**Kick-off: self-driving wafer pod vehicle with robot arm**

Chip plants still push 300 mm wafer pods on trolleys between tools and storage shelves. They want a battery vehicle with a robot arm that fetches, carries and delivers pods unattended, in aisles that people also use.

**What it must do**
- Carry two pods of up to 12 kg each, and load and unload them itself.
- Serve load ports 900 mm high, and shelves from 200 to 1,500 mm.
- Travel at 0.7 m/s or more, move sideways and turn on the spot.

**What it meets**
- Pods: top flange 142 mm square and 8 mm thick with a 35 mm centre hole, its underside about 330 mm above the pod's seat. The base locates to SEMI E57.
- Raised floor: total mass 600 kg at most. Tiles can leave one support point 3 mm out of the plane of the others.
- Aisles: 1,300 x 1,000 mm at most in plan when travelling.
- Existing floor chargers: 58 V, contacts 16 mm high. The site's battery standard is 51.2 V.
- Cleanroom to ISO class 5, wiped down regularly.
- People: ISO 3691-4. Protection must also cover whatever overhangs at pod height.
- The battery must come out from one side with hand tools, with the vehicle standing on the floor.

**Business frame**
- Twelve vehicles a year.
- Build cost aim: €120,000 each.
- We are a small builder of factory automation. There is no money for hardened moulds or press tools, and two fitters assemble each vehicle.

Please come back with a layout, the load cases behind it, and an honest list of what remains to be tested.

## Design

## Getting a pod from shelf to nest

**1. A jointed arm.** A pod weighs 118 N. Its flange lies 530 mm above the floor on the lowest shelf and 1,830 on the highest. An arm that slides on a lift column would need 1,300 mm of open guides beside the pods, which is hard to keep clean. Six rotary joints can be sealed.

The hand holds the flange 280 ahead of the wrist and 67 below it. The vehicle stops with the pod's centre 750 from its centre line, so the wrist stands 470 from the waist axis. The shoulder is 978 high and 50 out. Lifting a pod 25 off the top shelf needs √(420² + 944²) = 1,033 mm; links of 500 and 550 give 1,050. A shoulder 100 lower would need 1,125 and fail.

**2. Arm at the rear, nests in front.** Two nests stand side by side on a deck. The arm's axis lies 17 mm from the line of the rear steering axes, which are fixed to the chassis and take its sideways moments.

**3. Torque at each axis.** These are the pod's own moments at the longest lever, against the rated torque:

| Axis | Pod | Rated | Source |
|---|---|---|---|
| J2 | 118 x 1.33 = 157 N m | 450 | 8.2 N m motor x 69 = 566; reducer 490 |
| J3 | 118 x 0.83 = 98 | 185 | 3.4 x 69 = 235; reducer 225 |
| J4 | 118 x 0.28 = 33 | 58 | 1.25 x 59 = 74 |
| J5 | 33 | 46 | 0.55 x 95.5 x 0.89 |
| J6 | none while the pod hangs level | 26 | 0.55 x 54.5 x 0.9 |

J1 is vertical and uses J2's drive. The rest of each rating must carry the links and accelerate them. Crossed roller bearings in the reducers carry J1 to J4.

**4. Cast links.** The cost aim decides this. Milled from solid, the foot alone would start as a 45 kg block (262 x 260 x 242 mm). Sand castings in A356 need only patterns and core boxes. They ask for draft, cores with room to leave, and machining stock at the joints. The upper arm's beam lies to one side, 56 mm clear of the forearm, so that the forearm can fold past it.

**5. A hand that holds without power.** A clamping gripper depends on its force. Two ledges under the flange let the pod hang by its weight. Their pads form a 145 mm pocket for the 142 mm flange, with lips 3 high. A pawl drops into the centre hole, and two sensors confirm that the flange is seated.

## Standing still on a twisted floor

**6. Four steered, driven wheels.** Two driven wheels with castors cannot move sideways. Roller-rimmed wheels can, but they run on many small rollers that wear. Each 200 mm wheel turns at 460°/s, which is 0.80 m/s. With two pods, a wheel carries 534 x 9.81 / 4 = 1,310 N if the load is even. Climbing a 3 mm edge takes 1,310 x 0.0243 = 32 N m of an 80 N m peak. The steering brake holds 0.6 x 30 x 60/18 = 60 N m; a braked wheel 55 off its axis gives 0.5 x 1,310 x 0.055 = 36. With the arm stretched sideways, a rear wheel carries 1,310 + 449/0.54 = 2,140 N or more and gives at least 59, so the brake must be stronger.

**7. The front wheels on a rocker.** Four wheels on one rigid plate would leave one in the air. Springs would sag as the arm reaches out. The rocker turns on two 16 mm pins and stops after 1.5 mm at 120 from its axis. With the wheels turned inward, the track is about 320 mm, so it still takes up 320 x 1.5/120 = 4.0 mm.

**8. Plate, profiles and sheet.** A 20 mm steel chassis plate carries the rear wheels, the rocker and the arm's pedestal. Extruded aluminium posts and rails hold 2 mm panels. Extrusion dies cost little beside moulds, and caps and hoods are printed in nylon.

## Power below, people around

**9. Battery as a drawer.** The 51.2 V, 50 Ah battery weighs 35 kg and lies between the wheels, where it lowers the centre of mass. It slides out to the right on acetal runners. The charging shoes hang 11 mm above the floor, so a 16 mm contact presses them in by 5 of their 8 mm stroke. The skirt, at 20, passes over it.

**10. Six scanners.** Two at diagonal corners watch the floor through a slot. Four more look along the faces in vertical planes, 42 mm outside them. All six are safety-rated, because each must be able to stop the vehicle. The nest plate overhangs the front by 33, so it stays 9 behind that plane. That is too late for a moving vehicle: to stop from 0.80 m/s within 9 mm would take 0.80²/(2 x 0.009) = 36 m/s². The four planes must lean outward, to lead the overhang by the stopping distance, which has to be worked out. Their scanners need new seats for this, because they would tip against the top rails; this may cost room beside the forearm at the lowest shelf.

**11. Cables inside the arm.** The harness runs through hollow joints J1 to J4, away from the pods. J4 twists it most, 270° over 0.8 m: 338°/m on cable made for 360. With so little to spare, the harness needs a life test. The hand's lead loops outside under the wrist, which limits J5 and J6.

## Making, for twelve a year

- **Sand cast, then milled and painted:** foot, shoulder, upper arm, elbow, forearm.
- **Laser-cut:** chassis, rocker and tray in steel, with milled seats where gears need true centres; panels, deck and nest plate in aluminium.
- **Sawn from extrusions:** posts, rails, uprights.
- **Turned:** rotor shafts, housings, trunnions, steering hubs.
- **Milled from solid:** wrist fork and head, hand. They are small, and patterns would not pay.
- **Printed in nylon powder:** caps, hoods, harness holders.
- **Bought:** reducers, motors, brakes, encoders, bevel gears, slewing rings, wheel drives, scanners, battery, controllers.

## Assembly by two fitters

1. Screw the lower skirt rails to the tray; add the charging collector, supports and runners, then the skirt's posts and upper rails.
2. Fit rocker, wheel units, floor scanners and pedestal to the chassis. Lower it onto the supports.
3. Add the racks, the arm controller, and then the electrical units.
4. Lower the frame on with its scanners; fit lights, top plate, deck and nests.
5. Build the four hollow drives and the wrist on the bench, then the arm from foot to wrist.
6. Hoist the arm onto two dowels, and screw it down from below through holes in the chassis.
7. Fit hand, battery, panels and door. Test the stop circuit.

**Service:** isolator, fuse box and tow switch are behind one door. For the battery, switch off the isolator, remove the right skirt flap, pull the plug and take out two screws.

## Check against the brief

The model below still lacks the leaning scan planes and the stronger steering brakes; it can't be released without them.

- **Two pods of 12 kg:** two nests are provided. The pod's moment is within each axis's rating. With the links, J2 holds about 9.81 x (45 x 0.60 + 12 x 1.33) = 421 of 450 N m; the links must be weighed, and every axis's total worked out and tested.
- **Pod interfaces:** the flange has 1.5 mm of play each side in its pocket, and each nest has three pins to E57. To be tested with real pods.
- **Heights:** load ports are met, at √(420² + 344²) = 543 of 1,050 mm. The top shelf is met with the pod 750 from the centre line, at 1,033 of 1,050 mm; the vehicle may park 39 mm farther away at most. At the lowest, the forearm and the hand's lead pass close to a scanner hood; the gap is to be worked out with the leaning scanners, then tested.
- **0.7 m/s:** met, 0.80.
- **Sideways and on the spot:** met, steering ±170°.
- **1,300 x 1,000 mm:** 1,172 x 882 over the hoods as drawn; to be checked again with the leaning scanners, which may add 59 mm a side at most.
- **600 kg:** met, 534 with two pods on board.
- **3 mm floor error:** met, 4.0 at the narrowest track.
- **Charger and 51.2 V:** met for voltage and contact height. The contacts' spacing and the pilot signal are to be tested at a station.
- **Battery from one side:** met, 320 mm wide through a gap of 344, but 35 kg needs a trolley or two people.
- **ISO class 5 and ISO 3691-4:** to be tested and assessed.
- **Wiping down:** the arm's joints and covers are sealed, the body's panels are not; panel gaps, paint, seals and printed nylon have yet to be tried with the site's cleaner.
- **Protection at pod height:** missed while travelling, see 10. An arm that reaches out breaks that side's plane itself; which scanner fields then guard people must be settled before release.
- **No hardened moulds or press tools:** met.
- **€120,000:** not costed; quotes have to be gathered and summed. Cast links, laser-cut plate and catalogue drives serve it.

**Trade-offs, and what stays open**
- At full speed the arm could lift wheels, so J1 to J3 are held to 90°/s.
- With the arm stretched sideways and the wheels turned inward, the vehicle would lean onto the rocker's stops. That moves the hand, and could knock a pod off its shelf. The arm beyond the shoulder weighs about 45 kg, centred 0.65 m out, and a pod hangs 1.38 m out: 9.81 x (45 x 0.65 + 12 x 1.38) = 449 N m. The rear wheels, under the arm, carry at least half the weight. On a track of 320 mm they hold 2,620 x 0.16 = 419; on 540 mm, 2,620 x 0.27 = 707. So the safety controller lets the arm move only with the wheels turned outward. Whether the other 258 N m take the jolt of a stop, and how far the hand still moves, must be measured.
- Small shrinkage voids may remain in the foot and forearm; the moulds must feed these places better, and the first castings need inspection.

design.py (build123d, millimetres) builds the pieces and their assembly, and ends with product, the parts list, where each made piece names the folder of its shop programs. Its other words: bodies: what moves as one, the first standing still; joins: how the copies of a body hold; joints: a tree, each at 0 in the pose drawn; stops: copies that meet at the end of a range; couples: gears, screws, belts and cables; rolls: how it runs on the floor; cables: drawn only; order: each copy with the way it comes from, and how far; show: about six seconds of the product at work; along: threaded on before the wire is fixed; yearly: how many are made in a year; spec: the ratings, loads, sizes and flows of such a product; drives: what moves each axis; tools: tool points with their payload. Part 1 of 6:

FILE: design.py
"""Cleanroom AGV: a vehicle on four steered wheels, with a six-axis arm and two nests for 300 mm wafer pods."""

import math
from collections import defaultdict
from contextlib import contextmanager
from functools import cache
from types import SimpleNamespace

from build123d import *


# ---------------------------------------------------------------- screws and fits
PITCH = {3: 0.5, 4: 0.7, 5: 0.8, 6: 1, 8: 1.25, 10: 1.5, 12: 1.75, 20: 1.5}
TAP_DRILL = {3: 2.5, 4: 3.3, 5: 4.2, 6: 5, 8: 6.8, 10: 8.5, 12: 10.2, 20: 18.5}
CLEAR = {3: 3.4, 4: 4.5, 5: 5.5, 6: 6.6, 8: 9, 12: 13.5}
CAP_HEAD = {3: 5.5, 4: 7, 5: 8.5, 6: 10, 8: 13, 12: 18}
COUNTERBORE = {3: 6.5, 4: 7.8, 5: 9.5, 6: 11, 8: 15}
BUTTON_HEAD = {3: (5.7, 1.65), 4: (7.6, 2.2), 5: (9.5, 2.75)}
CLINCH_HOLE = 4.2  # for a self-clinching nut M3
SUNK_HEAD = 2.24  # ISO 10642, times the thread
PLAY = 0.04  # off the diameter of a spigot
GRIP = 0.01  # off the diameter of a pressed dowel's hole
DIAMOND_LAND, DIAMOND_WAIST = 0.2, 0.75  # of a diamond pin, times its diameter
PIN_GRIP, PIN_ROOM = 0.02, 0.3  # a diamond pin's m6 shank in a link's reamed hole; room past its tip, so that the floors of its two holes keep it in place
LEAD = 0.5  # lead-in chamfer
WASHER = {5: (10, 1), 8: (16, 1.6)}  # ISO 7089

# ---------------------------------------------------------------- arm: axes and pose
ARM_AT = (0, 305, 500)  # middle of the foot's underside
SHOULDER_HEIGHT, SHOULDER_OFFSET = 478, 50
UPPER_ARM, FOREARM_OFFSET, FOREARM, FLANGE_REACH = 500, 50, 550, 100
POSE = (-96.5, -13, 63, 0, 85, 0)  # J1 to J6; at 0 the arm stands upright and faces +x
RANGES = ((-180, 180), (-130, 147.5), (-145, 145), (-270, 270), (-140, 115), (-270, 270))
SPEEDS, PAYLOAD = (400, 390, 420, 540, 475, 760), 12
# These are the arm's own limits. On the vehicle its controller's safe monitoring holds J1 to J3 to 90 degrees a second and J2 to 500 N m,
# and stops on a ramp before the brakes close. While the hand's lead is on it keeps J5 above -65, and J6 within 140 degrees each way
# with J5 above 60 (the nests), within 90 down to -30 (load ports), and within 45 below that (the lowest shelf).
J1_SEAT, J2_SEAT, J3_SEAT, J4_SEAT = 242, 160, 159, 157  # where each reducer's flange lies, along its axis
SEAM = 1  # gap between two links

# ---------------------------------------------------------------- arm: hollow joint drives
LARGE = SimpleNamespace(  # J1 and J2
    name="large", ratio=69, torque=8.2, rated=450, peak=900, brake_torque=16, grams=(6200, 1900, 700, 1900, 520, 1150),
    flange=176, flange_t=14, pcd=158, count=8, m=8, body=140, depth=40, out_z=30, out_d=118, out_pcd=100, out_m=8,
    out_angles=[group + k * 21 for group in (90, 210, 330) for k in (-1.5, -0.5, 0.5, 1.5)], out_pin=(10, 20, 270), flange_pin=(6, 16),
    tube=34, bore=37, nose=45, input_d=64, stator=115, stack=50, air_gap=87, rotor_bore=72, can=138, tie_pcd=127, tie_m=5,
    bearing=(50, 65, 7), brake=24, seal=(196, 9), wall=14, way=70, plug=(17, 26, 20), cable=12)
MEDIUM = SimpleNamespace(  # J3
    name="medium", ratio=69, torque=3.4, rated=185, peak=400, brake_torque=7, grams=(3500, 1050, 400, 720, 210, 620),
    flange=148, flange_t=13, pcd=132, count=8, m=6, body=115, depth=26, out_z=25, out_d=97, out_pcd=78, out_m=8,
    out_angles=[165 + k * 30 for k in range(8)], out_pin=(8, 16, 90), flange_pin=(6, 16),  # all under the elbow's cap
    tube=28, bore=31, nose=37, input_d=54, stator=90, stack=26, air_gap=68, rotor_bore=54, can=113, tie_pcd=102, tie_m=5,
    bearing=(40, 52, 7), brake=15, seal=(164, 8), wall=12, way=58, plug=(15, 26, 17), cable=10)
SMALL = SimpleNamespace(  # J4
    name="small", ratio=59, torque=1.25, rated=58, peak=120, brake_torque=2, grams=(1600, 480, 190, 290, 90, 330),
    flange=112, flange_t=10, pcd=100, count=6, m=5, body=88, depth=26, out_z=20, out_d=74, out_pcd=58, out_m=5,
    out_angles=[145 + k * 50 for k in range(6)], out_pin=(6, 12, 90), flange_pin=(5, 12),  # all in sight of the forearm's mouth
    tube=21, bore=23, nose=28, input_d=42, stator=70, stack=18, air_gap=52, rotor_bore=40, can=87, tie_pcd=79, tie_m=4,
    bearing=(30, 42, 7), brake=16, seal=(124, 7), wall=10, way=44, plug=(10, 18, 16), cable=7.5)
SHIELD_T, ENCODER_T, WINDING, DRIVE_PIN, SEAT_WALL, BRAKE_FLAT = 9, 9, 6.5, 3, 24, 1
STATOR_SHOULDER, TIE_THREAD, LEAD_WAY, PILOT_T = 1, 16, 8, 2  # pilots centre the brake in the end shield, and the encoder's reader in the brake
SCREW_PAD, SCREW_SEAT = 4, 1.5  # over a link's cored floor: the pad under the output's screws as cast, and as back-faced
BUNDLES = (30, 24, 18, 16)  # across the arm's harness, in J1 to J4
BRIDGE_Z, BRIDGE_T, CLAMP_COLLAR, CLAMP_WALL = 14, 10, 8, 2  # the harness clamps on the backs of J2 and J4
TIE, TIE_HEAD = (4.8, 1.3), (8, 7.9, 5.6)
ANCHOR_BASE, UPPER_ANCHOR_Z, FOREARM_ANCHOR_Z = (24, 24, 2), 330, 270  # the harness anchors in upper arm and forearm
for size in (LARGE, MEDIUM, SMALL):  # heights along the axis, from the flange's seat
    size.input_z = -size.depth - 3
    size.stack_z = size.input_z - 8  # 2.5 of air before the winding
    size.can_z = size.stack_z - size.stack - 11
    size.shield_z = size.can_z - SHIELD_T
    size.brake_z = size.shield_z - size.brake
    size.end_z = size.brake_z - ENCODER_T
    size.inner_z = size.out_z + size.wall
    size.pin_pcd = (size.nose + size.input_d) / 2
    size.encoder = size.bearing[1] + 22
    size.flat_y = size.bearing[0] / 2 - 1 - BRAKE_FLAT
    size.plug_x = size.can / 2 - size.plug[0] / 2 - 1
    size.seat_z = size.inner_z + SCREW_SEAT
    size.seat_r = (size.out_pcd + WASHER[size.out_m][0]) / 2 + 2
    size.brake_pilot, size.reader_pilot = size.bearing[1] - 4, size.bearing[0] + 17

# ---------------------------------------------------------------- arm: castings and covers
SPARE = 8  # a casting's skin runs this far past each machined end
FOOT_R, FOOT_STEP_R, FOOT_STEP_Z, COLUMN_R, FOOT_WALL, FOOT_FLOOR = 130, 124.5, 207, 118, 13, 26
FOOT_BOSS_W, FOOT_BOSS_Y, FOOT_BOSS_LEAN, FOOT_BOLT_R, FOOT_DOWEL = 164, 132, 1.5, 106, 10
FOOT_BOLT_PITCH, FOOT_ACCESS_D = (184, 112), 22  # the foot's screws pass holes in chassis and pedestal base, beside the tray and the wheel drives
RELEASE_PANEL = (150, 58, 174)  # width, height, middle above the foot's underside
BASE_SOCKET, BASE_SOCKET_Z, BASE_FLANGE, BASE_HOOD, FOOT_EARTH = (82, 35, 20), 55, (113, 43, 3), (94, 43, 42), (45, 16)  # below the top plate
ACCESS_D, ACCESS_TOPS = 11, (590, 585, 579, 579)  # plugged holes in the shoulder's dome, over the screws of J1 that its opening doesn't reach
COLUMN_CREASE_Z, COLUMN_TOP_R, DOME_H, DRUM_R, SHOULDER_WALL = 395, 124, 113, 117, 13
DRUM_ROWS = ((-75, -40, 60, 50), (-40, -62, 108, 88), (0, -68, 144, 108), (35, -68, 161, 115), (66, -68, 168, 118))  # y, back, front, half height
SHOULDER_CAP = SimpleNamespace(tilt=52, rise=47, screws=((-93, 28), (93, 28), (0, -101)))  # tilt from upright, plane from the middle
ELBOW_CAP = SimpleNamespace(tilt=125, rise=54, screws=((-72, -18), (72, -18)), bays=((-37, 45), (37, 45)))  # a driver passes the bays to J3's outer screws
CAP_WALL, GASKET_T, CAP_GAP, CAP_SCREW_SEAT = 4, 1.5, 1, 9  # the foam gasket is squeezed by a third
BEAM_Y, BEAM_T, BEAM_W, BEAM_R, BEAM_WALL = 222, 88, (224, 140), 22, 8
HUB_END, HEAD_R, HEAD_END, LIFTING_Y, LIFTING_THREAD = 274, 90, 285, 250, 18  # outer faces of the upper arm's two drums; thread for a lifting eye
DRUM_WALL, HEAD_ROOF, HEAD_FILLET = 13, 14, 10  # the risers feed the upper arm's seats and lifting boss through these
HEAD_EDGE = 3  # chamfer inside the head's opening, where the harness passes
HUB_COVER = SimpleNamespace(d=206, pcd=188, bore=168, start=30, t=9, wall=5)
HEAD_COVER = SimpleNamespace(d=146, pcd=132, bore=118, start=90, t=9, wall=2.5)
ELBOW_OUTLINE = ((0, -130), (46, -119), (78, -88), (93, -45), (95, -10), (90, 32), (79, 75), (70, 115), (68, 145))  # radius, z
ELBOW_WALL, FOREARM_R, FOREARM_WALL = 7, 68, 6
HEAD_BLEND, ELBOW_BLEND = 12, 16  # where the drums of J3 grow out of upper arm and elbow
FOREARM_ROWS = (  # z, top, underside, half width, fullness above and below
    (150, 68, 68, 68, 2, 2), (190, 68, 68, 68, 2, 2), (230, 69, 66, 69, 2, 2.1), (270, 70, 65, 70, 2.1, 2.3), (310, 71, 64, 72, 2.3, 2.9),
    (350, 71, 63, 74, 2.6, 4.6), (390, 69, 59, 74, 2.9, 5.5), (430, 66, 54, 74, 3.1, 6), (470, 62, 50, 74, 3.2, 6), (510, 60, 46, 74, 3.2, 6))
FOREARM_FLAT = 72  # flats on both sides of the wrist end
MOTOR_ROOM, MOTOR_BAY = 65, 43  # half the width of the forearm's core; the bays that are cut in its walls for the wrist's motors
BEAM_THREADS, FOREARM_THREADS = (212, (85, 405)), ((370, 78), (405, 78))  # plugged M6 threads for a user's clips: y and heights; z and radius
OUTLET_Z, VALVE_Z, OUTLET_X, SOCKET_WALL, VALVE_PLATE = 308, 374, 68, 9, (42, 2)  # sockets on top of the forearm

# ---------------------------------------------------------------- wrist; z runs along the forearm, from the wrist's middle
WRIST_SLANT, WRIST_BACK = 26.5, 84  # the slanted joint face, and where it crosses the forearm's axis
CHEEK_R, CHEEK_IN, CHEEK_OUT, FORK_TOP, FORK_BOTTOM, FORK_FLANGE = 58, 32.5, 68, 65, 48, 9
GEAR_ROOM, GEAR_FLOOR, PIVOT_BEARING, PIVOT_Y = 92, 36, (40, 52, 7), 36
WRIST_COVER_D, WRIST_COVER_PCD, WRIST_COVER_T = 108, 100, 4
WRIST_SCREWS, FORK_SCREW_SEAT, SCALLOP = ((-50, -42), (-50, 42)), 5, (20, 30)  # in the joint face; width and slant of the scallops round them
WRIST_UNDER_SCREWS, UNDER_SCREW_SEAT, UNDER_POCKET = ((38, -11), (38, 11)), 11, 42  # these come from a pocket in the forearm's underside
WRIST_DOWELS, WRIST_DOWEL = ((-55, 0), (38, 0)), (6, 12)
WRIST_MOTOR = SimpleNamespace(y=46, z=-77, d=40, length={1: 170, -1: 125}, ears=(150, -75), ear_r=27, ear_t=5, pilot=2, hub=(18, 16), hexagon=10)
CHEEK_BEVELS = SimpleNamespace(module=1.75, pinion=11, wheel=50, face=14, shift=0.3)  # J5 in one cheek, J6 in the other
HEAD_BEVELS = SimpleNamespace(module=1.5, pinion=13, wheel=26, face=7, shift=0.3)  # J6, through the pivot of J5
PITCH_GEARHEAD, ROLL_REDUCER, BEVEL_BACKLASH, RING_Y, RING_T, RING_HUB, RING_SEAT = 21, 6, 0.1, 47, 8, 15, 10
PINION_BEARING, PINION_NEEDLES, PINION_CUP_Z, CIRCLIP = (12, 28, 8), (14, 20, 12), 46, (11.5, 1)  # groove and thickness to DIN 471
SLEEVE_D, SLEEVE_FLANGE = 24, 3  # the pinion's needle cup sits in a steel sleeve, just wider than the teeth
BARREL_R, BARREL_Y, NECK_D, NECK_Z, NOSE_Z = 35, 31.5, 62, 50, 86
TRUNNION_SPIGOT, TRUNNION_PCD, TRUNNION_DOWEL, TRUNNION_NOSE, CROSS_PCD = 2, 26, (8, 32), 24, 32
CROSS_BEARING, THRUST_WASHER, SHIM, END_PLAY, NOSE_PCD, NOSE_PILOT = (12, 16, 10), (22, 1.5), (18, 0.5), 0.05, 51, 42
PINION_BACK, STUB_D, STUB_Z, RING_KEY, BEVEL_KEY = 22, 16, 7.5, (3, 12, 1.8), (5, 20, 3)  # keys: width, length, depth in the shaft
FLANGE_D, FLANGE_PCD, FLANGE_BORE, FLANGE_DOWEL = 63, 50, 31.5, (6, 12)  # ISO 9409-1-50-4-M6

# ---------------------------------------------------------------- hand; x forward and z up, from the wrist's middle
HAND_TILT, ADAPTER_W, ADAPTER_T, ADAPTER_TOP, ADAPTER_END = 40, 66, 10, -13, 298
ADAPTER_RIB = (12, 14, 228)  # thickness; where it starts above the flange's axis, and where it runs out
HAND_X, HAND_W, HAND_T, HAND_LEG, HAND_LEG_X, HAND_BOTTOM = (235, 310), 246, 22, 22, 247, -73
LEDGE_Y, LEDGE_T, LEDGE_LIP, LEDGE_NOSE = 60, 10, 4.5, 2  # the thin lip goes under the pod's flange
PAD, PAD_SEAT, POCKET, POCKET_LEAD = (160, 24, 4.5), 1.5, 145, 1.5  # the pads pocket the pod flange of SEMI E47.1, 142 square and 8 thick
LEDGE_SCREWS, PAD_SCREW, HAND_SCREWS = (266, 292), 55, ((243, -22), (243, 22), (289, -22), (289, 22))
POD_X, SEAT_SENSOR_Y, SEAT_SENSOR, SEAT_SCREW = 280, 58, (28, 12, 5), 10  # two flat sensors look down through the cover, inside the V notches in the sides of the pod's flange
SEAT_WINDOW = (11, 14)  # from the lens: they see a flange that lies in its pocket, but not one on the lips
PAWL, PAWL_HUB, PAWL_STUB, LATCH_SWING = (26, 8, 3), 12, (7, 5), 90  # it swings down from behind into the 35 hole in the middle of the pod flange
LATCH_CASE, LATCH_AXIS_X, LATCH_NOSE, LATCH_LUG = (30, 13, 36), 7, 4, (5, 13, 2)  # its actuator lies across the hand; lugs: beside the case, behind the pawl, thickness
FINE_PITCH = 1  # of the M8 sensor and the M12 connectors
LEDGE_X, LEDGE_STEP = (POD_X - PAD[0] / 2, POD_X + PAD[0] / 2), LEDGE_Y + PAD[1] + 0.5
GRIP_POINT = (POD_X, 0, HAND_BOTTOM + LEDGE_LIP + PAD_SEAT)

# ---------------------------------------------------------------- vehicle: frame and panels
WIDTH, LENGTH = 730, 1020
SKIRT_Z, SKIRT_RAIL_H, SKIRT_BAND, SKIRT_FLAP_TOP = (20, 140), 31, 13, 152
CHASSIS_Z, BAND_Z, TOP_RAIL_Z, BODY_TOP, TOP_PLATE_T = (217, 237), (428, 448), 620, 640, 6
PANEL_T, PANEL_LOW, GAP, RAIL_DEPTH, RAIL_FIN, RAIL_VOID = 2, 224, 0.3, 20, 16, (7, 15)
POST, POST_R, POST_FLANGE, POST_FLANGE_T, POST_SCREW, POST_PORT = 22, 18, 46, 4, 35, 8
LOW_ROW, UNDER_ROW, OVER_ROW, TOP_ROW = 230, 421, 455, 612  # heights of the panels' screws
END = SimpleNamespace(half=WIDTH / 2, lights=213, scanner=169, seam=77, upper=(51, 98, 322), lower=(0, 322), bottom=(-322, 0, 222), flap=100, skirt=(120, 333), tray=50)
SIDE = SimpleNamespace(half=LENGTH / 2, lights=330, scanner=326, seam=214, upper=(165, 182, 232, 462), lower=(155, 462), bottom=(-340, -155, 155, 462), flap=200, skirt=(220, 478), tray=110)
UPRIGHT, UPRIGHT_Y = 30, 175
CORNER_CUT, CORNER_CUT_TOP = 116, 297
LIGHT, LIGHT_SCREW, LIGHT_LEAD, LIGHT_DEPTH, LENS_PROUD, BOARD_T = (116, 14), 52, -40, 6, 0.6, 1.6
EYE_D, EYE_Z, EYE_FROM_CORNER = 32, 577, {"end": 78, "side": 67}
JAMB_U = -482  # the strip that carries the hinges
DOOR, HINGE_Z, LOCK_AT, DOOR_EYE = (-476, -190), (484, 581), (-211, 493), (-210, 542, 24)
HANDSHAKE, HANDSHAKE_U, HANDSHAKE_Z = 50, 258, 267
REAR_OPENINGS = (((-25, 27), (240, 410), 2), ((-81, -44), (240, 286), 17), ((46, 132), (240, 284), 3))
EARTH_COVER = (-134, 254, 24, 40)  # place, width and height

# ---------------------------------------------------------------- vehicle: scanners
CORNER_SCANNER, SCANNER_D, SCANNER_Z = (309, -460), 102, (143, 192, 290)  # lower end, top of the optics, top
SCANNER_MOUNT, MOUNT_SCREW, MOUNT_ROW = (84, 18, 52), 33, 276
CURTAIN_Z, CURTAIN_PLATE, CURTAIN_SCREWS, CURTAIN_TURN, HOOD_END = 524, (-66, 96), (-57, 86), -40, 76
CURTAIN_PLANE, CURTAIN_CLEAR = 42, 9  # the scan plane lies so far outside its face, and so far from the nest plate's edge and the hood's rim

# ---------------------------------------------------------------- vehicle: wheel units but for the wheels
STEER_X, STEER_Y, WHEEL_OFFSET, WHEEL_D, WHEEL_W, RIM_D = 215, 322, 55, 200, 40, 166
STEERING_RANGE, STEERED = 170, (0, 0, 0, 62)  # front right, rear right, rear left, front left, as they stand
SLEWING = SimpleNamespace(bore=80, d=165, t=22, inner_pcd=98, outer_pcd=148, count=6)
MODULE, GEAR_TEETH, PINION_TEETH, GEAR_W, BACKLASH = 2, 60, 18, 14, 0.12
STEER_CENTRES = MODULE * (GEAR_TEETH + PINION_TEETH) / 2
HUB_D, HUB_LOW, BRACKET_X, BRACKET_W, BRACKET_SCREWS, CABLE_WAY = 112, 205, (5, 25), 116, (-24, 0, 24), (-18, 0)
GEARBOX_D, GEARBOX_PCD, WHEEL_PCD, WHEEL_FACE = 80, 98, 46, 52
MOTOR_POSTS, MOTOR_PLATE_Z, STEER_MOTOR_PCD, STEER_SHAFT = ((112, -32), (112, 32)), (282, 290), 52, 14
RING_RECESS, POST_SPIGOT, STEER_PILOT, HUB_WAY, HUB_SCREW_Z = 3, (14, 3), 40, 22, 230  # milled seats fix the gears' centres
# The front wheels stand on a rocker, so that all four bear on an uneven floor
ROCKER_RIM, ROCKER_REACH, ROCKER_GAP, ROCKER_LIFT = 86, 125, 3, 1.5  # before and behind the steering axes; round it; under the stringers
PIVOT_BLOCK, PIVOT_HEIGHT, PIVOT_SCREW, ROCKER_PIN, ROCKER_BUSH = (70, 25, 45), 25, 25, (16, 50), (22, 22, 28, 3)  # bush: outside, length, flange and its thickness
STRINGER_X, STRINGER_Y, STRINGER_H, STRINGER_SCREWS = (100, 120), (-475, -105), 50, (-462, -428, -178, -118)

# ---------------------------------------------------------------- vehicle: inside
TRAY_T, TRAY_ARMS, SUPPORT_AT, SUPPORT_W = 6, (80, 200), (270, 180), 30  # the battery slides out to the right, between the supports
BATTERY, BATTERY_GATE, BATTERY_PLUG_Y, BATTERY_PLUG_Z, BATTERY_PLUG = (440, 320, 150), 172, -24, 168, (22, 47, 45)  # half the gap in the upper skirt rail
BATTERY_WAY = (312, 228)  # its leads drop behind the rear support, so that the pulled plug swings out of the battery's way
BATTERY_FRONT_Z, BATTERY_FRONT_T, BATTERY_SCREWS, BATTERY_LOCK_Z, HANDLE_SPAN = (62, 106), 5, (120, (72, 96)), 92, 120
RUNNER_X, RUNNER_Y, RUNNER_H, RUNNER_SEAT, RUNNER_SCREW = (-160, 250), (140, 175), 10, 3, 175
COLLECTOR_Y, COLLECTOR_SPACER_T, FAN_AT, FAN, FAN_SCREW, SOUNDER_AT = 420, 10, (0, -302), (120, 38), 52.5, (-250, 60)
PEDESTAL_BASE, PEDESTAL_SCREWS, PEDESTAL_TUBE, PEDESTAL_TOP = (240, 260, 15), (100, 110), (150, 8), (270, 23)
PEDESTAL_BOSS, PEDESTAL_CLAMPS = (130, 2), ((-42, 0), (42, 0))  # the middle of its top is left as rolled, and holds it while the seat is faced
RACK_X, RACK_Y, RACK_TOP, RACK_T, RACK_FLANGE, RACK_SCREWS = 130, (-190, 135), 497, 5, 42, (-85, 95)
LOWER_ROW, UPPER_ROW, TERMINAL_ROW = 314, 437, 11  # of the units on the racks; the lower ones come straight out, under the harness
# The harness runs round the body in two bundles, through holders on the uprights and the end rails
LOOM, LOOM_Z, LOOM_WAYS = (315, 460), (384, 438), {"power": (5, 41), "signal": (44, 66)}  # the holders' backs; their windows' height, and depth from the back
HOLDER_T, HOLDER_RIM, HOLDER_THROAT, HOLDER_U, HOLDER_FOOT = 12, 4, 12, 130, 5
SIDE_HOLDER_SCREWS, END_HOLDER_SCREWS = ((0, 344), (0, 368)), ((-14, 434), (14, 434))
BRACKET_T, BRACKET_FOOT, SERVICE_Y, SERVICE_PITCH, SERVICE_Z, SERVICE_TOP, EARTH_Y = 3, 30, 484, 46, 263, 294, 480
SWITCH_PLATE_U, SWITCH_PLATE_Z, SWITCH_PLATE_T, SWITCH_STANDOFF = (-448, -257), (445, 622), 5, 80  # behind the service door
ISOLATOR, ISOLATOR_AT, TOW_SWITCH_AT = (56, 66, 50), (-372, 515), (-372, 585)
SWITCH_UNITS = (  # name, place, width, height, depth, grams, finish, what is bought
    ("Fuse box", (-302, 533), 70, 130, 50, 900, "black plastic", "fuse box 80 V with negative bus: 4 x 30 A switched; 80 A, 15 A and 100 A"),
    ("Mains breaker", (-425, 515), 36, 66, 60, 220, "white plastic", "residual-current breaker 230 V 16 A, 30 mA, two poles"))
CONTROLLER, CONTROLLER_Y = (445, 365, 270), -68
RACK_UNITS = (  # name, rack side, places along y, height of the middle, width, height, depth, grams, finish, what is bought
    ("Servo drive", 1, (-130, -76, -22, 32), LOWER_ROW, 52, 104, 102, 1600, "dark grey paint", "two-axis servo drive 48 V, 2 x 20 A rms, 60 A peak, EtherCAT, safe torque off, two brake outputs with a release input"),
    ("Safety controller", 1, (100,), LOWER_ROW, 80, 104, 102, 900, "yellow plastic", "two-channel safety controller 24 V 12 W with scanner, switch and encoder inputs, 12 safe outputs and Ethernet"),
    ("Contactor", 1, (-40, 24), UPPER_ROW, 60, 66, 80, 650, "black plastic", "DC contactor 80 V 150 A, coil 24 V 0.5 A with suppressor"),
    ("Main fuse", 1, (76,), UPPER_ROW, 36, 66, 50, 220, "white plastic", "fuse 80 V 125 A in its holder"),
    ("Precharge unit", 1, (-88,), UPPER_ROW, 30, 66, 80, 240, "grey plastic", "precharge unit 80 V: force-guided relay 24 V and 22 ohm 50 W resistor"),
    ("Output module", 1, (-128,), UPPER_ROW, 40, 66, 80, 180, "grey plastic", "output module 24 V, 16 x 0.5 A, with Ethernet"),
    ("Network switch", 1, (120,), UPPER_ROW, 44, 66, 95, 500, "dark grey paint", "Ethernet switch 24 V, 16 ports, with wireless client"),
    ("Inverter", -1, (-5,), LOWER_ROW, 300, 104, 150, 14000, "zinc steel", "sine inverter 48 V to 230 V 3000 W, neutral earthed"),
    ("Charge contactor", -1, (-15,), UPPER_ROW, 70, 66, 80, 800, "black plastic", "DC contactor 80 V 125 A, two poles, with mirror contact, coil 24 V 0.5 A with suppressor"),
    ("Converter", -1, (75,), UPPER_ROW, 100, 76, 90, 1900, "zinc steel", "DC converter 48 V to 24 V 20 A"),
    ("Navigation computer", -1, (-120,), UPPER_ROW, 130, 76, 105, 3200, "black paint", "fanless industrial computer 24 V 45 W, with Ethernet, EtherCAT and CAN"))
SUPPLY_PLUGS_X, SUPPLY_PLUGS = -22, {"Converter": -43, "Safety controller": -28, "Navigation computer": -16, "Drives": -4, "Network switch": 8, "Fan": 20, "Screen": 32, "Output module": 44}
SUPPLY_BOARD, SUPPLY_BOARD_AT, SUPPLY_BOARD_HOLES, STANDOFF = (64, 120), (468, 345), (27, 55), 8

# ---------------------------------------------------------------- vehicle: top plate, deck and nests
FOOT_HOLE, DECK_OPENING = 272, ((-280, 280), (-430, 118))
SCREEN_AT, SCREEN, SCREEN_SCREWS = (223, 287), (184, 290), (84, 120)
SOCKETS, ANTENNA_AT, STOP_AT = ((280, 466), (210, 466), (88, 154)), (110, 447), (-275, 228)
DECK_X, DECK_Y, DECK_TOP, DECK_RAIL, DECK_POST, DECK_FIN, DECK_SHEET_T = 345, (-490, 128), 810, (14, 20), 20, 16, 5
NEST_W, NEST_Y, NEST_R, NEST_T = 700, (-543, -98), 80, 6
NEST_MIDDLE = sum(NEST_Y) / 2
NEST_PINS, PIN_D, PIN_H = ((295, 0), (95, -115), (95, 115)), 12, 21  # kinematic pins of SEMI E57
NEST_SCREWS, INSERT, INSERT_X = (300, 105), 144, 162
HOOP_X, HOOP_Y, HOOP_SPAN, HOOP_H, MIDDLE_HOOP_H, HOOP_D, HOOP_R = 225, 207.5, 60, 70, 90, 10, 18
SENSOR_BLOCK, BLOCK_SCREW, NEST_SENSOR_X, NEST_LIGHT = (150, 15, 31), 60, 34, (166, 14, 20)


# ================================================================ features
UP = (Align.CENTER, Align.CENTER, Align.MIN)
DOWN = (Align.CENTER, Align.CENTER, Align.MAX)
ORIGIN = ((0, 0),)


def polar(pcd, count, start=0):
    return [(pcd / 2 * math.cos(a), pcd / 2 * math.sin(a)) for a in (math.radians(start + 360 * k / count) for k in range(count))]


def both(*values):
    return sorted({s * v for v in values for s in (-1, 1)})


def grid(xs, ys):
    return [(x, y) for x in xs for y in ys]


def above(z):
    """A face that looks up, at height z."""
    return Pos(0, 0, z)


def below(z):
    """A face that looks down, at height z; its y runs the other way."""
    return Pos(0, 0, z) * Rot(180, 0, 0)


def facing(at, normal, x_dir):
    return Plane(origin=at, x_dir=x_dir, z_dir=normal).location


def outline(*corners):
    """A flat face through (x, y), or (x, y, c) for a corner chamfered by c."""
    points = []
    for k, corner in enumerate(corners):
        here = Vector(*corner[:2])
        if len(corner) == 2:
            points.append(here)
        else:
            points += [here + (Vector(*corners[j % len(corners)][:2]) - here).normalized() * corner[2] for j in (k - 1, k + 1)]
    return Face(Wire.make_polygon(points))


def turn(*corners, at=Location(), mode=Mode.ADD):
    """Revolves a half section of (radius, z) about the z axis of at."""
    revolve(at * Plane.XZ.location * outline(*corners), Axis(at), mode=mode)


def disc(d, z0, z1, at=Location(), mode=Mode.ADD):
    with Locations(at * Pos(0, 0, min(z0, z1))):
        Cylinder(d / 2, abs(z1 - z0), align=UP, mode=mode)


def block(xs, ys, zs, at=Location(), mode=Mode.ADD):
    with Locations(at * Pos(sum(xs) / 2, sum(ys) / 2, sum(zs) / 2)):
        Box(abs(xs[1] - xs[0]), abs(ys[1] - ys[0]), abs(zs[1] - zs[0]), mode=mode)


def drilled(face, spots, d, depth):
    with Locations(*[face * Pos(*spot) for spot in spots]):
        Cylinder(d / 2, depth, align=DOWN, mode=Mode.SUBTRACT)


def reamed(face, spots, d, depth):
    """Blind dowel holes, with the drill's point."""
    for spot in spots:
        turn((0, 0), (d / 2, 0), (d / 2, -depth), (0, -depth - 0.3 * d), at=face * Pos(*spot), mode=Mode.SUBTRACT)


def slotted(face, spots, d, length, depth):
    """Slots for dowels, pointing at the face's middle."""
    with BuildSketch(Plane(face)) as slots:
        for x, y in spots:
            with Locations((x, y)):
                SlotOverall(length, d, rotation=math.degrees(math.atan2(y, x)))
    extrude(slots.sketch, amount=depth, dir=-Plane(face).z_dir, mode=Mode.SUBTRACT)


def tapped(face, spots, m, depth):
    """Blind threads, with the tap drill's hole beyond them."""
    drilled(face, spots, m, depth)
    drilled(face, spots, TAP_DRILL[m], depth + 2.5 * PITCH[m])


def counterbored(face, spots, m, depth, sunk):
    drilled(face, spots, CLEAR[m], depth)
    drilled(face, spots, COUNTERBORE[m], sunk)


def countersunk(face, spots, m, depth):
    drilled(face, spots, CLEAR[m], depth)
    with Locations(*[face * Pos(*spot) for spot in spots]):
        Cone(CLEAR[m] / 2, SUNK_HEAD * m / 2, (SUNK_HEAD * m - CLEAR[m]) / 2, align=DOWN, mode=Mode.SUBTRACT)


def cut_off(face):
    """Removes all that lies in front of a face."""
    block((-900, 900), (-900, 900), (0, 900), face, Mode.SUBTRACT)


# ================================================================ standard parts
@cache
def make_screw(standard, m, length):
    """The head bears on z = 0; a countersunk head ends there."""
    tip = [(0, -length), (m / 2, -length, min(0.12 * m, 0.6) if m > 3 else 0.36)]
    with BuildPart() as screw:
        if standard == "ISO4762":
            turn(*tip, (m / 2, 0), (CAP_HEAD[m] / 2, 0), (CAP_HEAD[m] / 2, m, 0.08 * m), (0, m))
            top, key = m, 0.8 * m
        elif standard == "TAPPING":
            turn((0, -length), (0.1 * m, -length), (m / 2, 0.8 * m - length), (m / 2, 0), (0.95 * m, 0), (0.95 * m, 0.48 * m), (0.62 * m, 0.83 * m), (0, 0.83 * m))
            top, key = 0.83 * m, 0.5 * m
        elif standard == "ISO7380":
            d, top = BUTTON_HEAD[m]
            turn(*tip, (m / 2, 0), (d / 2, 0), (d / 2, 0.15 * top), (0.42 * d, 0.55 * top), (0.22 * d, top), (0, top))
            key = 0.6 * m
        else:
            turn(*tip, (m / 2, -(SUNK_HEAD - 1) * m / 2), (SUNK_HEAD * m / 2, 0), (0, 0))
            top, key = 0, 0.6 * m
        with BuildSketch(Plane.XY.offset(top)):
            RegularPolygon(key / 2, 6, major_radius=False)
        extrude(amount=-0.4 * m, mode=Mode.SUBTRACT)
    return screw.part


@cache
def make_joint_screw(m, length):
    """Its captive washer bears on z = 0."""
    d, t = WASHER[m]
    with BuildPart() as screw:
        add(above(t) * make_screw("ISO4762", m, length))
        disc(d, 0, t)
    return screw.part


@cache
def make_thin_nut(m, flats):
    with BuildPart() as nut:
        with BuildSketch():
            RegularPolygon(flats / 2, 6, major_radius=False)
        extrude(amount=m / 2)
        turn((m / 2, 0), (flats / 2, 0), (0.58 * flats, 0.095 * m), (0.58 * flats, 0.405 * m), (flats / 2, m / 2), (m / 2, m / 2), mode=Mode.INTERSECT)
    return nut.part


@cache
def make_dowel(d, length):
    with BuildPart() as pin:
        turn((0, 0), (d / 2, 0, d / 10), (d / 2, length, d / 10), (0, length))
    return pin.part


@cache
def make_diamond_pin(d, length):
    """The upper half keeps two lands, which face along y."""
    land, waist = DIAMOND_LAND * d / 2, DIAMOND_WAIST * d / 2
    with BuildPart() as pin:
        add(make_dowel(d, length))
        with BuildSketch(Plane.XY.offset(length / 2)):
            Circle(d)
            Polygon((waist, 0), (land, d / 2), (-land, d / 2), (-waist, 0), (-land, -d / 2), (land, -d / 2), align=None, mode=Mode.SUBTRACT)
        extrude(amount=length / 2, mode=Mode.SUBTRACT)
    return pin.part


@cache
def make_ring(bore, d, z0, z1, edge=0.3):
    with BuildPart() as ring:
        turn((bore / 2, z0, edge), (d / 2, z0, edge), (d / 2, z1, edge), (bore / 2, z1, edge))
    return ring.part


def make_bearing_inner(bore, d, width):
    return make_ring(bore, bore + 0.42 * (d - bore), 0, width)


def make_bearing_outer(bore, d, width):
    return make_ring(bore + 0.58 * (d - bore), d, 0, width)


@cache
def make_clinch_nut():
    with BuildPart() as nut:
        turn((1.5, -0.9), (CLINCH_HOLE / 2, -0.9), (CLINCH_HOLE / 2, 0), (3.15, 0), (3.15, 1.5), (1.5, 1.5))
    return nut.part


def make_key(width, length):
    with BuildPart() as key:
        with BuildSketch():
            SlotOverall(length, width)
        extrude(amount=width)
    return key.part


def make_circlip():
    groove, t = CIRCLIP
    with BuildPart() as clip:
        with BuildSketch():
            with Locations((0, 0.36)):
                Circle(groove / 2 + 1.44)
            with Locations((0, -groove / 2 - 0.7)):
                Rectangle(8.4, 5.2)
            Circle(groove / 2 + 3.3, mode=Mode.INTERSECT)
            Circle(groove / 2, mode=Mode.SUBTRACT)
            with Locations((0, -groove / 2 - 1.2)):
                Rectangle(2.4, 6, mode=Mode.SUBTRACT)
            with Locations(*grid(both(2.7), [-groove / 2 - 1.2])):
                Circle(0.75, mode=Mode.SUBTRACT)
        extrude(amount=t)
    return clip.part


def make_o_ring(bore, cord):
    with BuildPart() as ring:
        Torus((bore + cord) / 2, cord / 2)
    return ring.part


# ================================================================ hollow joint drives
# Each is drawn from the seat of the reducer's flange, with the output toward +z.
def flange_spots(s):
    return polar(s.pcd, s.count, 180 / s.count)


def output_spots(s):
    return [polar(s.out_pcd, 1, angle)[0] for angle in s.out_angles]


def output_pin(s):
    return polar(s.out_pcd, 1, s.out_pin[2])


def link_pin(s):
    """The diamond pin's place on the link's face, which looks at the output."""
    return [(x, -y) for x, y in output_pin(s)]


def flange_pin(s):
    return polar(s.pcd, 1)


def plug_spots(s):
    return grid([s.plug_x], both(s.plug[1] / 2 + 3.5))


def clamp_spots(s):
    return polar(2 * s.plug_x, 2, 90)


def tie_spots(s):
    return polar(s.tie_pcd, 4, 45)


def encoder_spots(s):
    return polar(s.encoder - 9, 2, 90)


def make_reducer_housing(s):
    pilot = s.stator / 2 - STATOR_SHOULDER
    with BuildPart() as case:
        turn((s.input_d / 2 + 0.5, -s.depth - 2), (pilot, -s.depth - 2, LEAD), (pilot, -s.depth), (s.body / 2, -s.depth, 1), (s.body / 2, 0),
             (s.flange / 2, 0), (s.flange / 2, s.flange_t, 1), (s.body / 2 - 1, s.flange_t), (s.body / 2 - 1, s.out_z - 4, 1), (s.out_d / 2 + 0.5, s.out_z - 4),
             (s.out_d / 2 + 0.5, 2), (s.input_d / 2 + 0.5, 2))
        drilled(above(s.flange_t), flange_spots(s), CLEAR[s.m], s.flange_t)
        drilled(below(0), flange_pin(s), s.flange_pin[0] - GRIP, s.flange_pin[1] / 2)
        drilled(below(-s.depth), tie_spots(s), s.tie_m, TIE_THREAD)
    return case.part


def make_reducer_output(s):
    with BuildPart() as output:
        turn((s.tube / 2, 2.3), (s.out_d / 2, 2.3), (s.out_d / 2, s.out_z, LEAD), (s.tube / 2, s.out_z, LEAD))
        drilled(above(s.out_z), output_spots(s), s.out_m, 2 * s.out_m + 2)
        drilled(above(s.out_z), output_pin(s), s.out_pin[0] + PLAY, s.out_pin[1] / 2 + PIN_ROOM)
    return output.part


def make_reducer_input(s):
    with BuildPart() as shaft:
        turn((s.nose / 2, s.input_z, LEAD), (s.input_d / 2, s.input_z, LEAD), (s.input_d / 2, 1.7), (s.bore / 2, 1.7), (s.bore / 2, s.input_z + 11), (s.nose / 2, s.input_z + 11))
        slotted(below(s.input_z), polar(s.pin_pcd, 2), DRIVE_PIN + 0.02, DRIVE_PIN + 1, 6)
    return shaft.part


def make_stator(s):
    inner, outer, top, low = s.air_gap / 2, s.stator / 2, s.stack_z, s.stack_z - s.stack
    with BuildPart() as stator:
        turn((inner, low), (inner + 1.3, low), (inner + 1.3, low - WINDING, 2), (outer - 2.8, low - WINDING, 2), (outer - 2.8, low), (outer, low),
             (outer, top), (outer - 2.8, top), (outer - 2.8, top + WINDING, 2), (inner + 1.3, top + WINDING, 2), (inner + 1.3, top), (inner, top))
    return stator.part


def make_rotor(s):
    return make_ring(s.rotor_bore, s.air_gap - 1.2, s.stack_z - s.stack - 2, s.stack_z + 2)


def make_rotor_shaft(s):
    seat, journal, collar_z, rotor_end = (s.rotor_bore - PLAY) / 2, s.bearing[0] / 2, s.stack_z + 2, s.stack_z - s.stack - 2
    bearing_top, bearing_end = s.can_z + 1, s.can_z + 1 - s.bearing[2]
    with BuildPart() as shaft:
        turn((s.bore / 2, s.end_z), (journal - 1 - PLAY / 2, s.end_z, LEAD), (journal - 1 - PLAY / 2, bearing_end), (journal + 0.005, bearing_end, 0.3), (journal + 0.005, bearing_top),
             (journal + 2, bearing_top), (journal + 2, rotor_end), (seat, rotor_end, LEAD), (seat, collar_z), (seat + 2, collar_z), (seat + 2, s.input_z),
             ((s.nose - PLAY) / 2, s.input_z), ((s.nose - PLAY) / 2, s.input_z + 10, LEAD), (s.bore / 2, s.input_z + 10))
        reamed(above(s.input_z), polar(s.pin_pcd, 2), DRIVE_PIN - GRIP, 6)
        block(both(journal), (s.flat_y, journal), (s.end_z, s.shield_z), mode=Mode.SUBTRACT)  # drives the brake disc
    return shaft.part


def make_motor_housing(s):
    pilot, seat = (s.stator + PLAY) / 2 - STATOR_SHOULDER, (s.stator + PLAY) / 2
    with BuildPart() as can:
        turn((seat, s.can_z, LEAD), (s.can / 2, s.can_z, LEAD), (s.can / 2, -s.depth, LEAD), (pilot, -s.depth, LEAD), (pilot, s.stack_z), (seat, s.stack_z))
        drilled(below(s.can_z), tie_spots(s), CLEAR[s.tie_m], -s.depth - s.can_z)
    return can.part


def make_end_shield(s):
    seat, floor, spigot = s.bearing[1] / 2 - 0.005, s.can_z + 0.8 - s.bearing[2], (s.stator - PLAY) / 2
    with BuildPart() as shield:
        turn((s.brake_pilot / 2, s.shield_z, 0.3), (s.can / 2, s.shield_z, LEAD), (s.can / 2, s.can_z), (spigot, s.can_z), (spigot, s.can_z + 2, LEAD),
             (seat, s.can_z + 2, LEAD), (seat, floor), (s.brake_pilot / 2, floor))
        drilled(below(s.shield_z), tie_spots(s), CLEAR[s.tie_m], SHIELD_T)
        with BuildSketch(Plane.XY.offset(s.shield_z)), Locations((s.stator / 2 - 8, 0)):  # the motor's leads leave inside the drive's outline
            SlotOverall(40, LEAD_WAY, align=(Align.MIN, Align.CENTER))
        extrude(amount=SHIELD_T + 2, mode=Mode.SUBTRACT)
    return shield.part


def make_brake_body(s):
    neck, hub, lining, pilot, recess = s.bearing[0] / 2, s.bearing[0] / 2 + 4, s.tie_pcd / 2 - 7, (s.brake_pilot - PLAY) / 2, s.reader_pilot / 2
    with BuildPart() as body:
        turn((hub, s.brake_z + PILOT_T + LEAD), (recess, s.brake_z + PILOT_T + LEAD), (recess, s.brake_z, 0.3), (s.can / 2, s.brake_z, 1), (s.can / 2, s.shield_z), (pilot, s.shield_z),
             (pilot, s.shield_z + PILOT_T, 0.3), (neck, s.shield_z + PILOT_T), (neck, s.shield_z - 1.5), (hub, s.shield_z - 1.5), (hub, s.shield_z - 2.5), (lining, s.shield_z - 2.5),
             (lining, s.shield_z - 7), (hub, s.shield_z - 7))
        counterbored(below(s.brake_z), tie_spots(s), s.tie_m, s.brake, s.tie_m + 1)
        drilled(below(s.brake_z), encoder_spots(s) + plug_spots(s) + clamp_spots(s), 3, 7)
        block((s.stator / 2 + 1, s.can / 2), both(LEAD_WAY / 2), (s.brake_z, s.shield_z), mode=Mode.SUBTRACT)
    return body.part


def brake_splines(s, width, mode):
    with PolarLocations(s.bearing[0] / 2 + 2.75, 6), Locations((0, 0, s.shield_z - (6.5 if mode is Mode.SUBTRACT else 4.75))):
        Box(width / 2, width, 11 if mode is Mode.SUBTRACT else 4.1, mode=mode)

def make_brake_hub(s):
    bore = s.bearing[0] / 2 - 1
    with BuildPart() as hub:
        turn((bore, s.shield_z - 12), (bore + 4, s.shield_z - 12), (bore + 4, s.shield_z - 2.5), (bore, s.shield_z - 2.5))
        block(both(8), (s.flat_y + PLAY, bore + 1), (s.shield_z - 12, s.shield_z - 2.5))
        brake_splines(s, 4, Mode.SUBTRACT)
    return hub.part


def make_brake_disc(s):
    """It floats on the hub's splines, so that the springs clamp both its faces."""
    with BuildPart() as lining:
        disc(s.tie_pcd - 16, s.shield_z - 6.8, s.shield_z - 2.7)
        disc(s.bearing[0] + 6.1, s.shield_z - 6.8, s.shield_z - 2.7, mode=Mode.SUBTRACT)
        brake_splines(s, 3.9, Mode.ADD)
    return lining.part


def make_drive_plug(s):
    """A keyed socket on the back of a drive, with the harness's plug latched in it. The plug's hood clamps the cable's sheath."""
    w, length, high = s.plug
    with BuildPart() as plug:
        with BuildSketch():
            SlotOverall(length + 14, 7, rotation=90)
        extrude(amount=2)
        block(both(w / 2 - 0.5), both(length / 2 - 0.5), (0, 4))
        block(both(w / 2), both(length / 2), (4, high))
        drilled(above(2), [(0, y) for _, y in plug_spots(s)], CLEAR[3], 2)
    return plug.part


def make_harness_clamp(s, bundle):
    """Bridges the encoder. The cables go in through its throat, and a tie draws them into the open half of its collar."""
    bore, collar, top = bundle / 2, bundle / 2 + CLAMP_WALL, BRIDGE_Z + BRIDGE_T
    with BuildPart() as clamp:
        with BuildSketch(Plane.XY.offset(BRIDGE_Z)):
            SlotOverall(2 * s.plug_x + 9, 9, rotation=90)
            Circle(bore + 7)
        extrude(amount=BRIDGE_T)
        with Locations(*clamp_spots(s)):
            Cylinder(4.5, BRIDGE_Z, align=UP)
        disc(2 * collar, top, top + CLAMP_COLLAR)
        block((bore / 2, collar), both(collar), (top, top + CLAMP_COLLAR), mode=Mode.SUBTRACT)
        turn((0, BRIDGE_Z), (bore + 1, BRIDGE_Z), (bore, BRIDGE_Z + 1), (bore, top + CLAMP_COLLAR), (0, top + CLAMP_COLLAR), mode=Mode.SUBTRACT)
        block((0, bore + 7), both(0.45 * bore), (BRIDGE_Z, top), mode=Mode.SUBTRACT)
        drilled(above(top), clamp_spots(s), CLEAR[3], top)
    return clamp.part


def make_cable_tie(bundle):
    """Drawn closed round a bundle that runs along y, with its tail cut flush."""
    r, (width, t), (head_l, head_w, head_h) = bundle / 2, TIE, TIE_HEAD
    with BuildPart() as tie:
        with Locations((-r - t / 2, 0, -r - head_h / 2)):
            Box(head_l, head_w, head_h)
            fillet(tie.edges().filter_by(Axis.Z), head_l / 5)
            fillet(tie.faces().sort_by(Axis.Z)[0].edges(), t / 3)
            Box(t * 2, width + 0.6, head_h, mode=Mode.SUBTRACT)  # the slot for the tail
            Box(t, width, head_h)
        with BuildSketch(Plane.XZ):  # the strap leaves the head sideways and comes back down into it
            Circle(r + t)
            with Locations((-(r + t) / 2, -(r + t) / 2)):
                Rectangle(r + t, r + t)
            Circle(r, mode=Mode.SUBTRACT)
            with Locations((-r / 2, -r / 2)):
                Rectangle(r, r, mode=Mode.SUBTRACT)
        extrude(amount=width / 2, both=True)
    return tie.part


def anchor_height(bundle):
    return ANCHOR_BASE[2] + CLAMP_WALL + bundle / 2


def make_harness_anchor(bundle):
    """Its base is bonded to a link's wall; its strap lies round the harness, which runs along y."""
    w, length, t = ANCHOR_BASE
    middle = facing((0, 0, anchor_height(bundle)), (0, 1, 0), (1, 0, 0))
    with BuildPart() as anchor:
        with BuildSketch():
            RectangleRounded(w, length, 4)
        extrude(amount=t)
        block(both(5), both(5), (t, t + 2 * CLAMP_WALL))
        disc(bundle + 2 * CLAMP_WALL, -5, 5, middle)
        disc(bundle, -5, 5, middle, Mode.SUBTRACT)
    return anchor.part


def make_encoder_reader(s):
    bore, pilot = s.bearing[0] / 2 + 6.5, (s.reader_pilot - PLAY) / 2
    with BuildPart() as reader:
        turn((bore, s.end_z + 3), (s.encoder / 2, s.end_z + 3, 1), (s.encoder / 2, s.brake_z), (pilot, s.brake_z), (pilot, s.brake_z + PILOT_T, 0.3), (bore, s.brake_z + PILOT_T))
        drilled(below(s.end_z + 3), encoder_spots(s), CLEAR[3], ENCODER_T)
    return reader.part


def make_encoder_ring(s):
    return make_ring(s.bearing[0] - 2, s.bearing[0] + 12, s.end_z + 1, s.brake_z - 1)


def make_cable_tube(s):
    """It turns with the output, and keeps the harness off the rotor's shaft."""
    bore, seat = s.tube / 2 - 2, s.tube / 2 - 0.05
    with BuildPart() as tube:
        turn((bore, s.end_z - 1, 1), (seat, s.end_z - 1, 0.3), (seat, s.out_z), (s.tube / 2 + 2.5, s.out_z),
             (s.tube / 2 + 2.5, s.out_z + 3, LEAD), (bore, s.out_z + 3, 1))
    return tube.part


def make_joint_seal(s):
    lip, d, low, high = s.flange / 2, s.seal[0] / 2, SEAM + LEAD, SEAM + LEAD + s.seal[1]
    with BuildPart() as seal:
        turn((lip, low + 3), (lip + 2, low), (d, low), (d, high, LEAD), (d - 2, high), (d - 2, low + 2), (lip + 3, low + 2), (lip + 2, high - 1), (lip, high - 2))
    return seal.part


# ================================================================ arm castings
# The foot and the shoulder are drawn from the foot's underside, the upper arm from J2, the elbow and the forearm from where J3 meets J4.
J1_DRIVE = above(J1_SEAT)
J2_DRIVE = facing((SHOULDER_OFFSET, J2_SEAT, SHOULDER_HEIGHT), (0, 1, 0), (0, 0, -1))
J2_MOUTH = facing((0, J2_SEAT, 0), (0, 1, 0), (1, 0, 0))
J3_DRIVE = facing((0, J3_SEAT, UPPER_ARM), (0, -1, 0), (1, 0, 0))
J3_MOUTH = facing((0, J3_SEAT - FOREARM_OFFSET, 0), (0, -1, 0), (1, 0, 0))
J4_DRIVE = above(J4_SEAT) * Rot(0, 0, -90)
HUB = facing((0, 0, 0), (0, 1, 0), (1, 0, 0))  # z along J2
HEAD = facing((0, 0, UPPER_ARM), (0, 1, 0), (1, 0, 0))  # z along J3
SHOULDER_FACE = Pos(0, 0, SHOULDER_HEIGHT) * Rot(SHOULDER_CAP.tilt, 0, 0) * above(SHOULDER_CAP.rise)
ELBOW_FACE = Rot(ELBOW_CAP.tilt, 0, 0) * above(ELBOW_CAP.rise)
WRIST_FACE = above(-WRIST_BACK) * Rot(0, -WRIST_SLANT, 0)  # from the wrist's middle; it looks forward
FOREARM_END = above(FOREARM) * WRIST_FACE
UNDER_POCKET_FLOOR = FOREARM_END * facing((WRIST_UNDER_SCREWS[0][0] - COUNTERBORE[6] / 2, 0, -UNDER_SCREW_SEAT), (1, 0, 0), (0, 0, -1))
FOOT_PANEL = Pos(0, FOOT_BOSS_Y, 0) * Rot(FOOT_BOSS_LEAN, 0, 0) * facing((0, 0, RELEASE_PANEL[2]), (0, 1, 0), (-1, 0, 0))
BASE_FACE, FOOT_EARTH_FACE = FOOT_PANEL * Pos(0, BASE_SOCKET_Z - RELEASE_PANEL[2], -BASE_FLANGE[2]), FOOT_PANEL * Pos(FOOT_EARTH[0], FOOT_EARTH[1] - RELEASE_PANEL[2])
BASE_SCREWS, HOOD_SCREWS = grid(both(BASE_FLANGE[0] / 2 - 6), both(BASE_FLANGE[1] / 2 - 6)), grid(both(35), [0])
ACCESS_PLACES = [Pos(*spot, z) for spot, z in zip(output_spots(LARGE), ACCESS_TOPS)]
FOOT_BOLTS = grid(both(FOOT_BOLT_PITCH[0] / 2), both(FOOT_BOLT_PITCH[1] / 2))
FOOT_DOWELS, FOOT_DOWEL_DEPTH = polar(2 * FOOT_BOLT_R, 2), 14
PANEL_SCREWS = grid(both(RELEASE_PANEL[0] / 2 - 9), [RELEASE_PANEL[1] / 2 - 9])
OUTLET = facing((-OUTLET_X, 0, OUTLET_Z), (-1, 0, 0), (0, 0, -1))
VALVE_PORT = facing((-OUTLET_X, 0, VALVE_Z), (-1, 0, 0), (0, 0, -1))
LIFTING_FACE = Pos(0, LIFTING_Y, UPPER_ARM + HEAD_R - 2)
UPPER_ANCHOR = facing((0, BEAM_Y + BEAM_T / 2 - BEAM_WALL, UPPER_ANCHOR_Z), (0, -1, 0), (1, 0, 0))
FOREARM_ANCHOR = facing((SOCKET_WALL - OUTLET_X, 0, FOREARM_ANCHOR_Z), (1, 0, 0), (0, 0, -1))
BEAM_PLUGS = [facing(((BEAM_W[0] + (BEAM_W[1] - BEAM_W[0]) * z / UPPER_ARM) / 2 - 0.5, BEAM_THREADS[0], z), (1, 0, 0), (0, 1, 0)) for z in BEAM_THREADS[1]]
FOREARM_PLUGS = [Rot(0, 0, angle) * facing((r, 0, z), (1, 0, 0), (0, 1, 0)) for z, r in FOREARM_THREADS for angle in both(135)]
VALVE_SCREWS = polar(VALVE_PLATE[0] - 11, 6)
PRINT = 45  # a core's print reaches this far out of the casting
DRAFT = math.tan(math.radians(1.5))


def seat_core(s, at):
    """The core where a reducer sits."""
    turn((0, -SEAT_WALL - 5), (s.body / 2 - 3, -SEAT_WALL - 5), (s.body / 2 - 3 - (SEAT_WALL + PRINT) * DRAFT, PRINT), (0, PRINT), at=at)


def mouth_core(s, at):
    """The core where a link covers a reducer's output. It leaves a pad for the seats of the screws."""
    turn((0, s.inner_z - 1), (s.seat_r + 1.75, s.inner_z - 1), (s.seat_r - 2, s.inner_z + SCREW_PAD), (0, s.inner_z + SCREW_PAD), at=at, mode=Mode.SUBTRACT)
    turn((0, -PRINT), (s.flange / 2 - 2 - PRINT * DRAFT, -PRINT), (s.flange / 2 - 1, s.out_z - 6), (s.way / 2 - 3, s.out_z - 6), (s.way / 2 - 3, s.inner_z + 5), (0, s.inner_z + 5), at=at)


def machine_seat(s, at):
    turn((0, -SEAT_WALL - 5), ((s.body + PLAY) / 2, -SEAT_WALL - 5), ((s.body + PLAY) / 2, -LEAD), ((s.body + PLAY) / 2 + LEAD, 0), (s.flange / 2 + 33, 0), (s.flange / 2 + 33, SPARE + 1), (0, SPARE + 1),
         at=at, mode=Mode.SUBTRACT)
    tapped(at, flange_spots(s), s.m, 2 * s.m + 2)
    slotted(at, flange_pin(s), s.flange_pin[0] + PLAY, s.flange_pin[0] + 2, s.flange_pin[1] / 2 + 1)


def machine_mouth(s, at):
    seal, pilot, shoulder = s.seal[0] / 2, (s.out_d + PLAY) / 2, SEAM + LEAD + s.seal[1]
    turn((0, -SPARE - 1), (s.flange / 2 + 33, -SPARE - 1), (s.flange / 2 + 33, SEAM), (seal + LEAD, SEAM), (seal, SEAM + LEAD), (seal, shoulder), (s.flange / 2 + 2, shoulder),
         (s.flange / 2 + 2, s.out_z - 3), (pilot + LEAD, s.out_z - 3), (pilot, s.out_z - 3 + LEAD), (pilot, s.out_z), (s.way / 2, s.out_z), (s.way / 2, s.seat_z), (s.seat_r, s.seat_z),
         (s.seat_r, s.inner_z + SCREW_PAD + 1), (0, s.inner_z + SCREW_PAD + 1), at=at, mode=Mode.SUBTRACT)
    drilled(at * above(s.seat_z), output_spots(s), CLEAR[s.out_m], s.seat_z - s.out_z)
    pin, r = at * below(s.out_z) * Pos(*link_pin(s)[0]), (s.out_pin[0] - PIN_GRIP) / 2
    turn((0, 0), (r + LEAD, 0), (r, -LEAD), (r, -s.out_pin[1] / 2), (0, -s.out_pin[1] / 2), at=pin, mode=Mode.SUBTRACT)


@cache
def foot_skin():
    with BuildPart() as skin:
        turn((0, -SPARE), (FOOT_R, -SPARE), (FOOT_STEP_R, FOOT_STEP_Z, 2.5), (COLUMN_R + 0.5, FOOT_STEP_Z + 5), (COLUMN_R - 0.5, J1_SEAT + SPARE), (0, J1_SEAT + SPARE))
        for z in (-SPARE, FOOT_STEP_Z + 3):  # the boss of the brake release panel
            with BuildSketch(Plane.XY.offset(z)):
                RectangleRounded(FOOT_BOSS_W - 2 * z * DRAFT, FOOT_BOSS_Y - z * DRAFT, 6, align=(Align.CENTER, Align.MIN))
        loft()
    return skin.part


@cache
def foot_core():
    top = J1_SEAT - SEAT_WALL
    with BuildPart() as core:
        turn((0, -PRINT), (82, -PRINT), (84, FOOT_FLOOR), (FOOT_R - FOOT_WALL, FOOT_FLOOR, 8), (FOOT_STEP_R - FOOT_WALL, top - 22), (COLUMN_R - 2 * FOOT_WALL, top), (0, top))
        block((-66, 66), (0, FOOT_BOSS_Y - 18), (FOOT_FLOOR + 10, top - 24))
        seat_core(LARGE, J1_DRIVE)
    return core.part


@cache
def make_foot():
    with BuildPart() as foot:
        add(foot_skin())
        add(foot_core(), mode=Mode.SUBTRACT)
        cut_off(below(0))
        machine_seat(LARGE, J1_DRIVE)
        tapped(below(0), FOOT_BOLTS, 12, 20)
        reamed(below(0), FOOT_DOWELS[:1], FOOT_DOWEL + PLAY, FOOT_DOWEL_DEPTH)
        slotted(below(0), FOOT_DOWELS[1:], FOOT_DOWEL + PLAY, FOOT_DOWEL + 4, FOOT_DOWEL_DEPTH)
        tapped(FOOT_PANEL, PANEL_SCREWS, 4, 8)
        drilled(FOOT_PANEL, ORIGIN, 14, 20)
        with BuildSketch(Plane(BASE_FACE)):
            RectangleRounded(BASE_SOCKET[0] + 1, BASE_SOCKET[1] + 1, 6.5)
        extrude(amount=-20, mode=Mode.SUBTRACT)
        with BuildSketch(Plane(BASE_FACE)):  # the socket lies flush, and passes the top plate
            RectangleRounded(BASE_FLANGE[0] + 1, BASE_FLANGE[1] + 1, 4.5)
        extrude(amount=BASE_FLANGE[2] + 1, mode=Mode.SUBTRACT)
        tapped(BASE_FACE, BASE_SCREWS, 4, 8)
        tapped(FOOT_EARTH_FACE, ORIGIN, 6, 12)
    return foot.part


@cache
def shoulder_body(wall=0):
    """The column with its domed top, and the drum that swells out of it."""
    with BuildPart() as body:
        low, top_r = J1_SEAT - SPARE, COLUMN_TOP_R - wall
        with BuildSketch(Plane.XZ):
            with BuildLine():
                Polyline((0, SHOULDER_HEIGHT + DOME_H - wall), (0, low), (COLUMN_R - wall, low), (top_r - 3, COLUMN_CREASE_Z), (top_r - 1.6, COLUMN_CREASE_Z + 3), (top_r, SHOULDER_HEIGHT))
                EllipticalCenterArc((0, SHOULDER_HEIGHT), top_r, DOME_H - wall, start_angle=0, arc_size=90)
            make_face()
        revolve(axis=Axis.Z)
        rows = []
        for y, back, front, half in DRUM_ROWS:
            rows.append(facing(((back + front) / 2, y, SHOULDER_HEIGHT), (0, 1, 0), (1, 0, 0)) * Face(Wire.make_ellipse((front - back) / 2 - wall, half - wall)))
        add(Solid.make_loft([row.outer_wire() for row in rows]))
        step = DRUM_ROWS[-1][0] - J2_SEAT
        turn((0, step - 6), (DRUM_R - 5 - wall, step - 6), (DRUM_R - 0.5 - wall, step + 3), (DRUM_R - 0.5 - wall, SPARE), (0, SPARE), at=J2_DRIVE)
    return body.part


def shoulder_skin():
    return shoulder_body()


@cache
def shoulder_core():
    with BuildPart() as core:
        add(shoulder_body(SHOULDER_WALL))
        cut_off(below(J1_SEAT + LARGE.inner_z))
        cut_off(J2_DRIVE * above(-SEAT_WALL))
        cut_off(SHOULDER_FACE * above(-14))
        mouth_core(LARGE, J1_DRIVE)
        seat_core(LARGE, J2_DRIVE)
        for z, shrink in ((SHOULDER_HEIGHT - 75, 0), (SHOULDER_HEIGHT + DOME_H + PRINT, 6)):  # the opening under the cap
            with BuildSketch(Plane.XY.offset(z)), Locations((0, -31)):
                Ellipse(82 - shrink, 55 - shrink)
        loft()
    return core.part
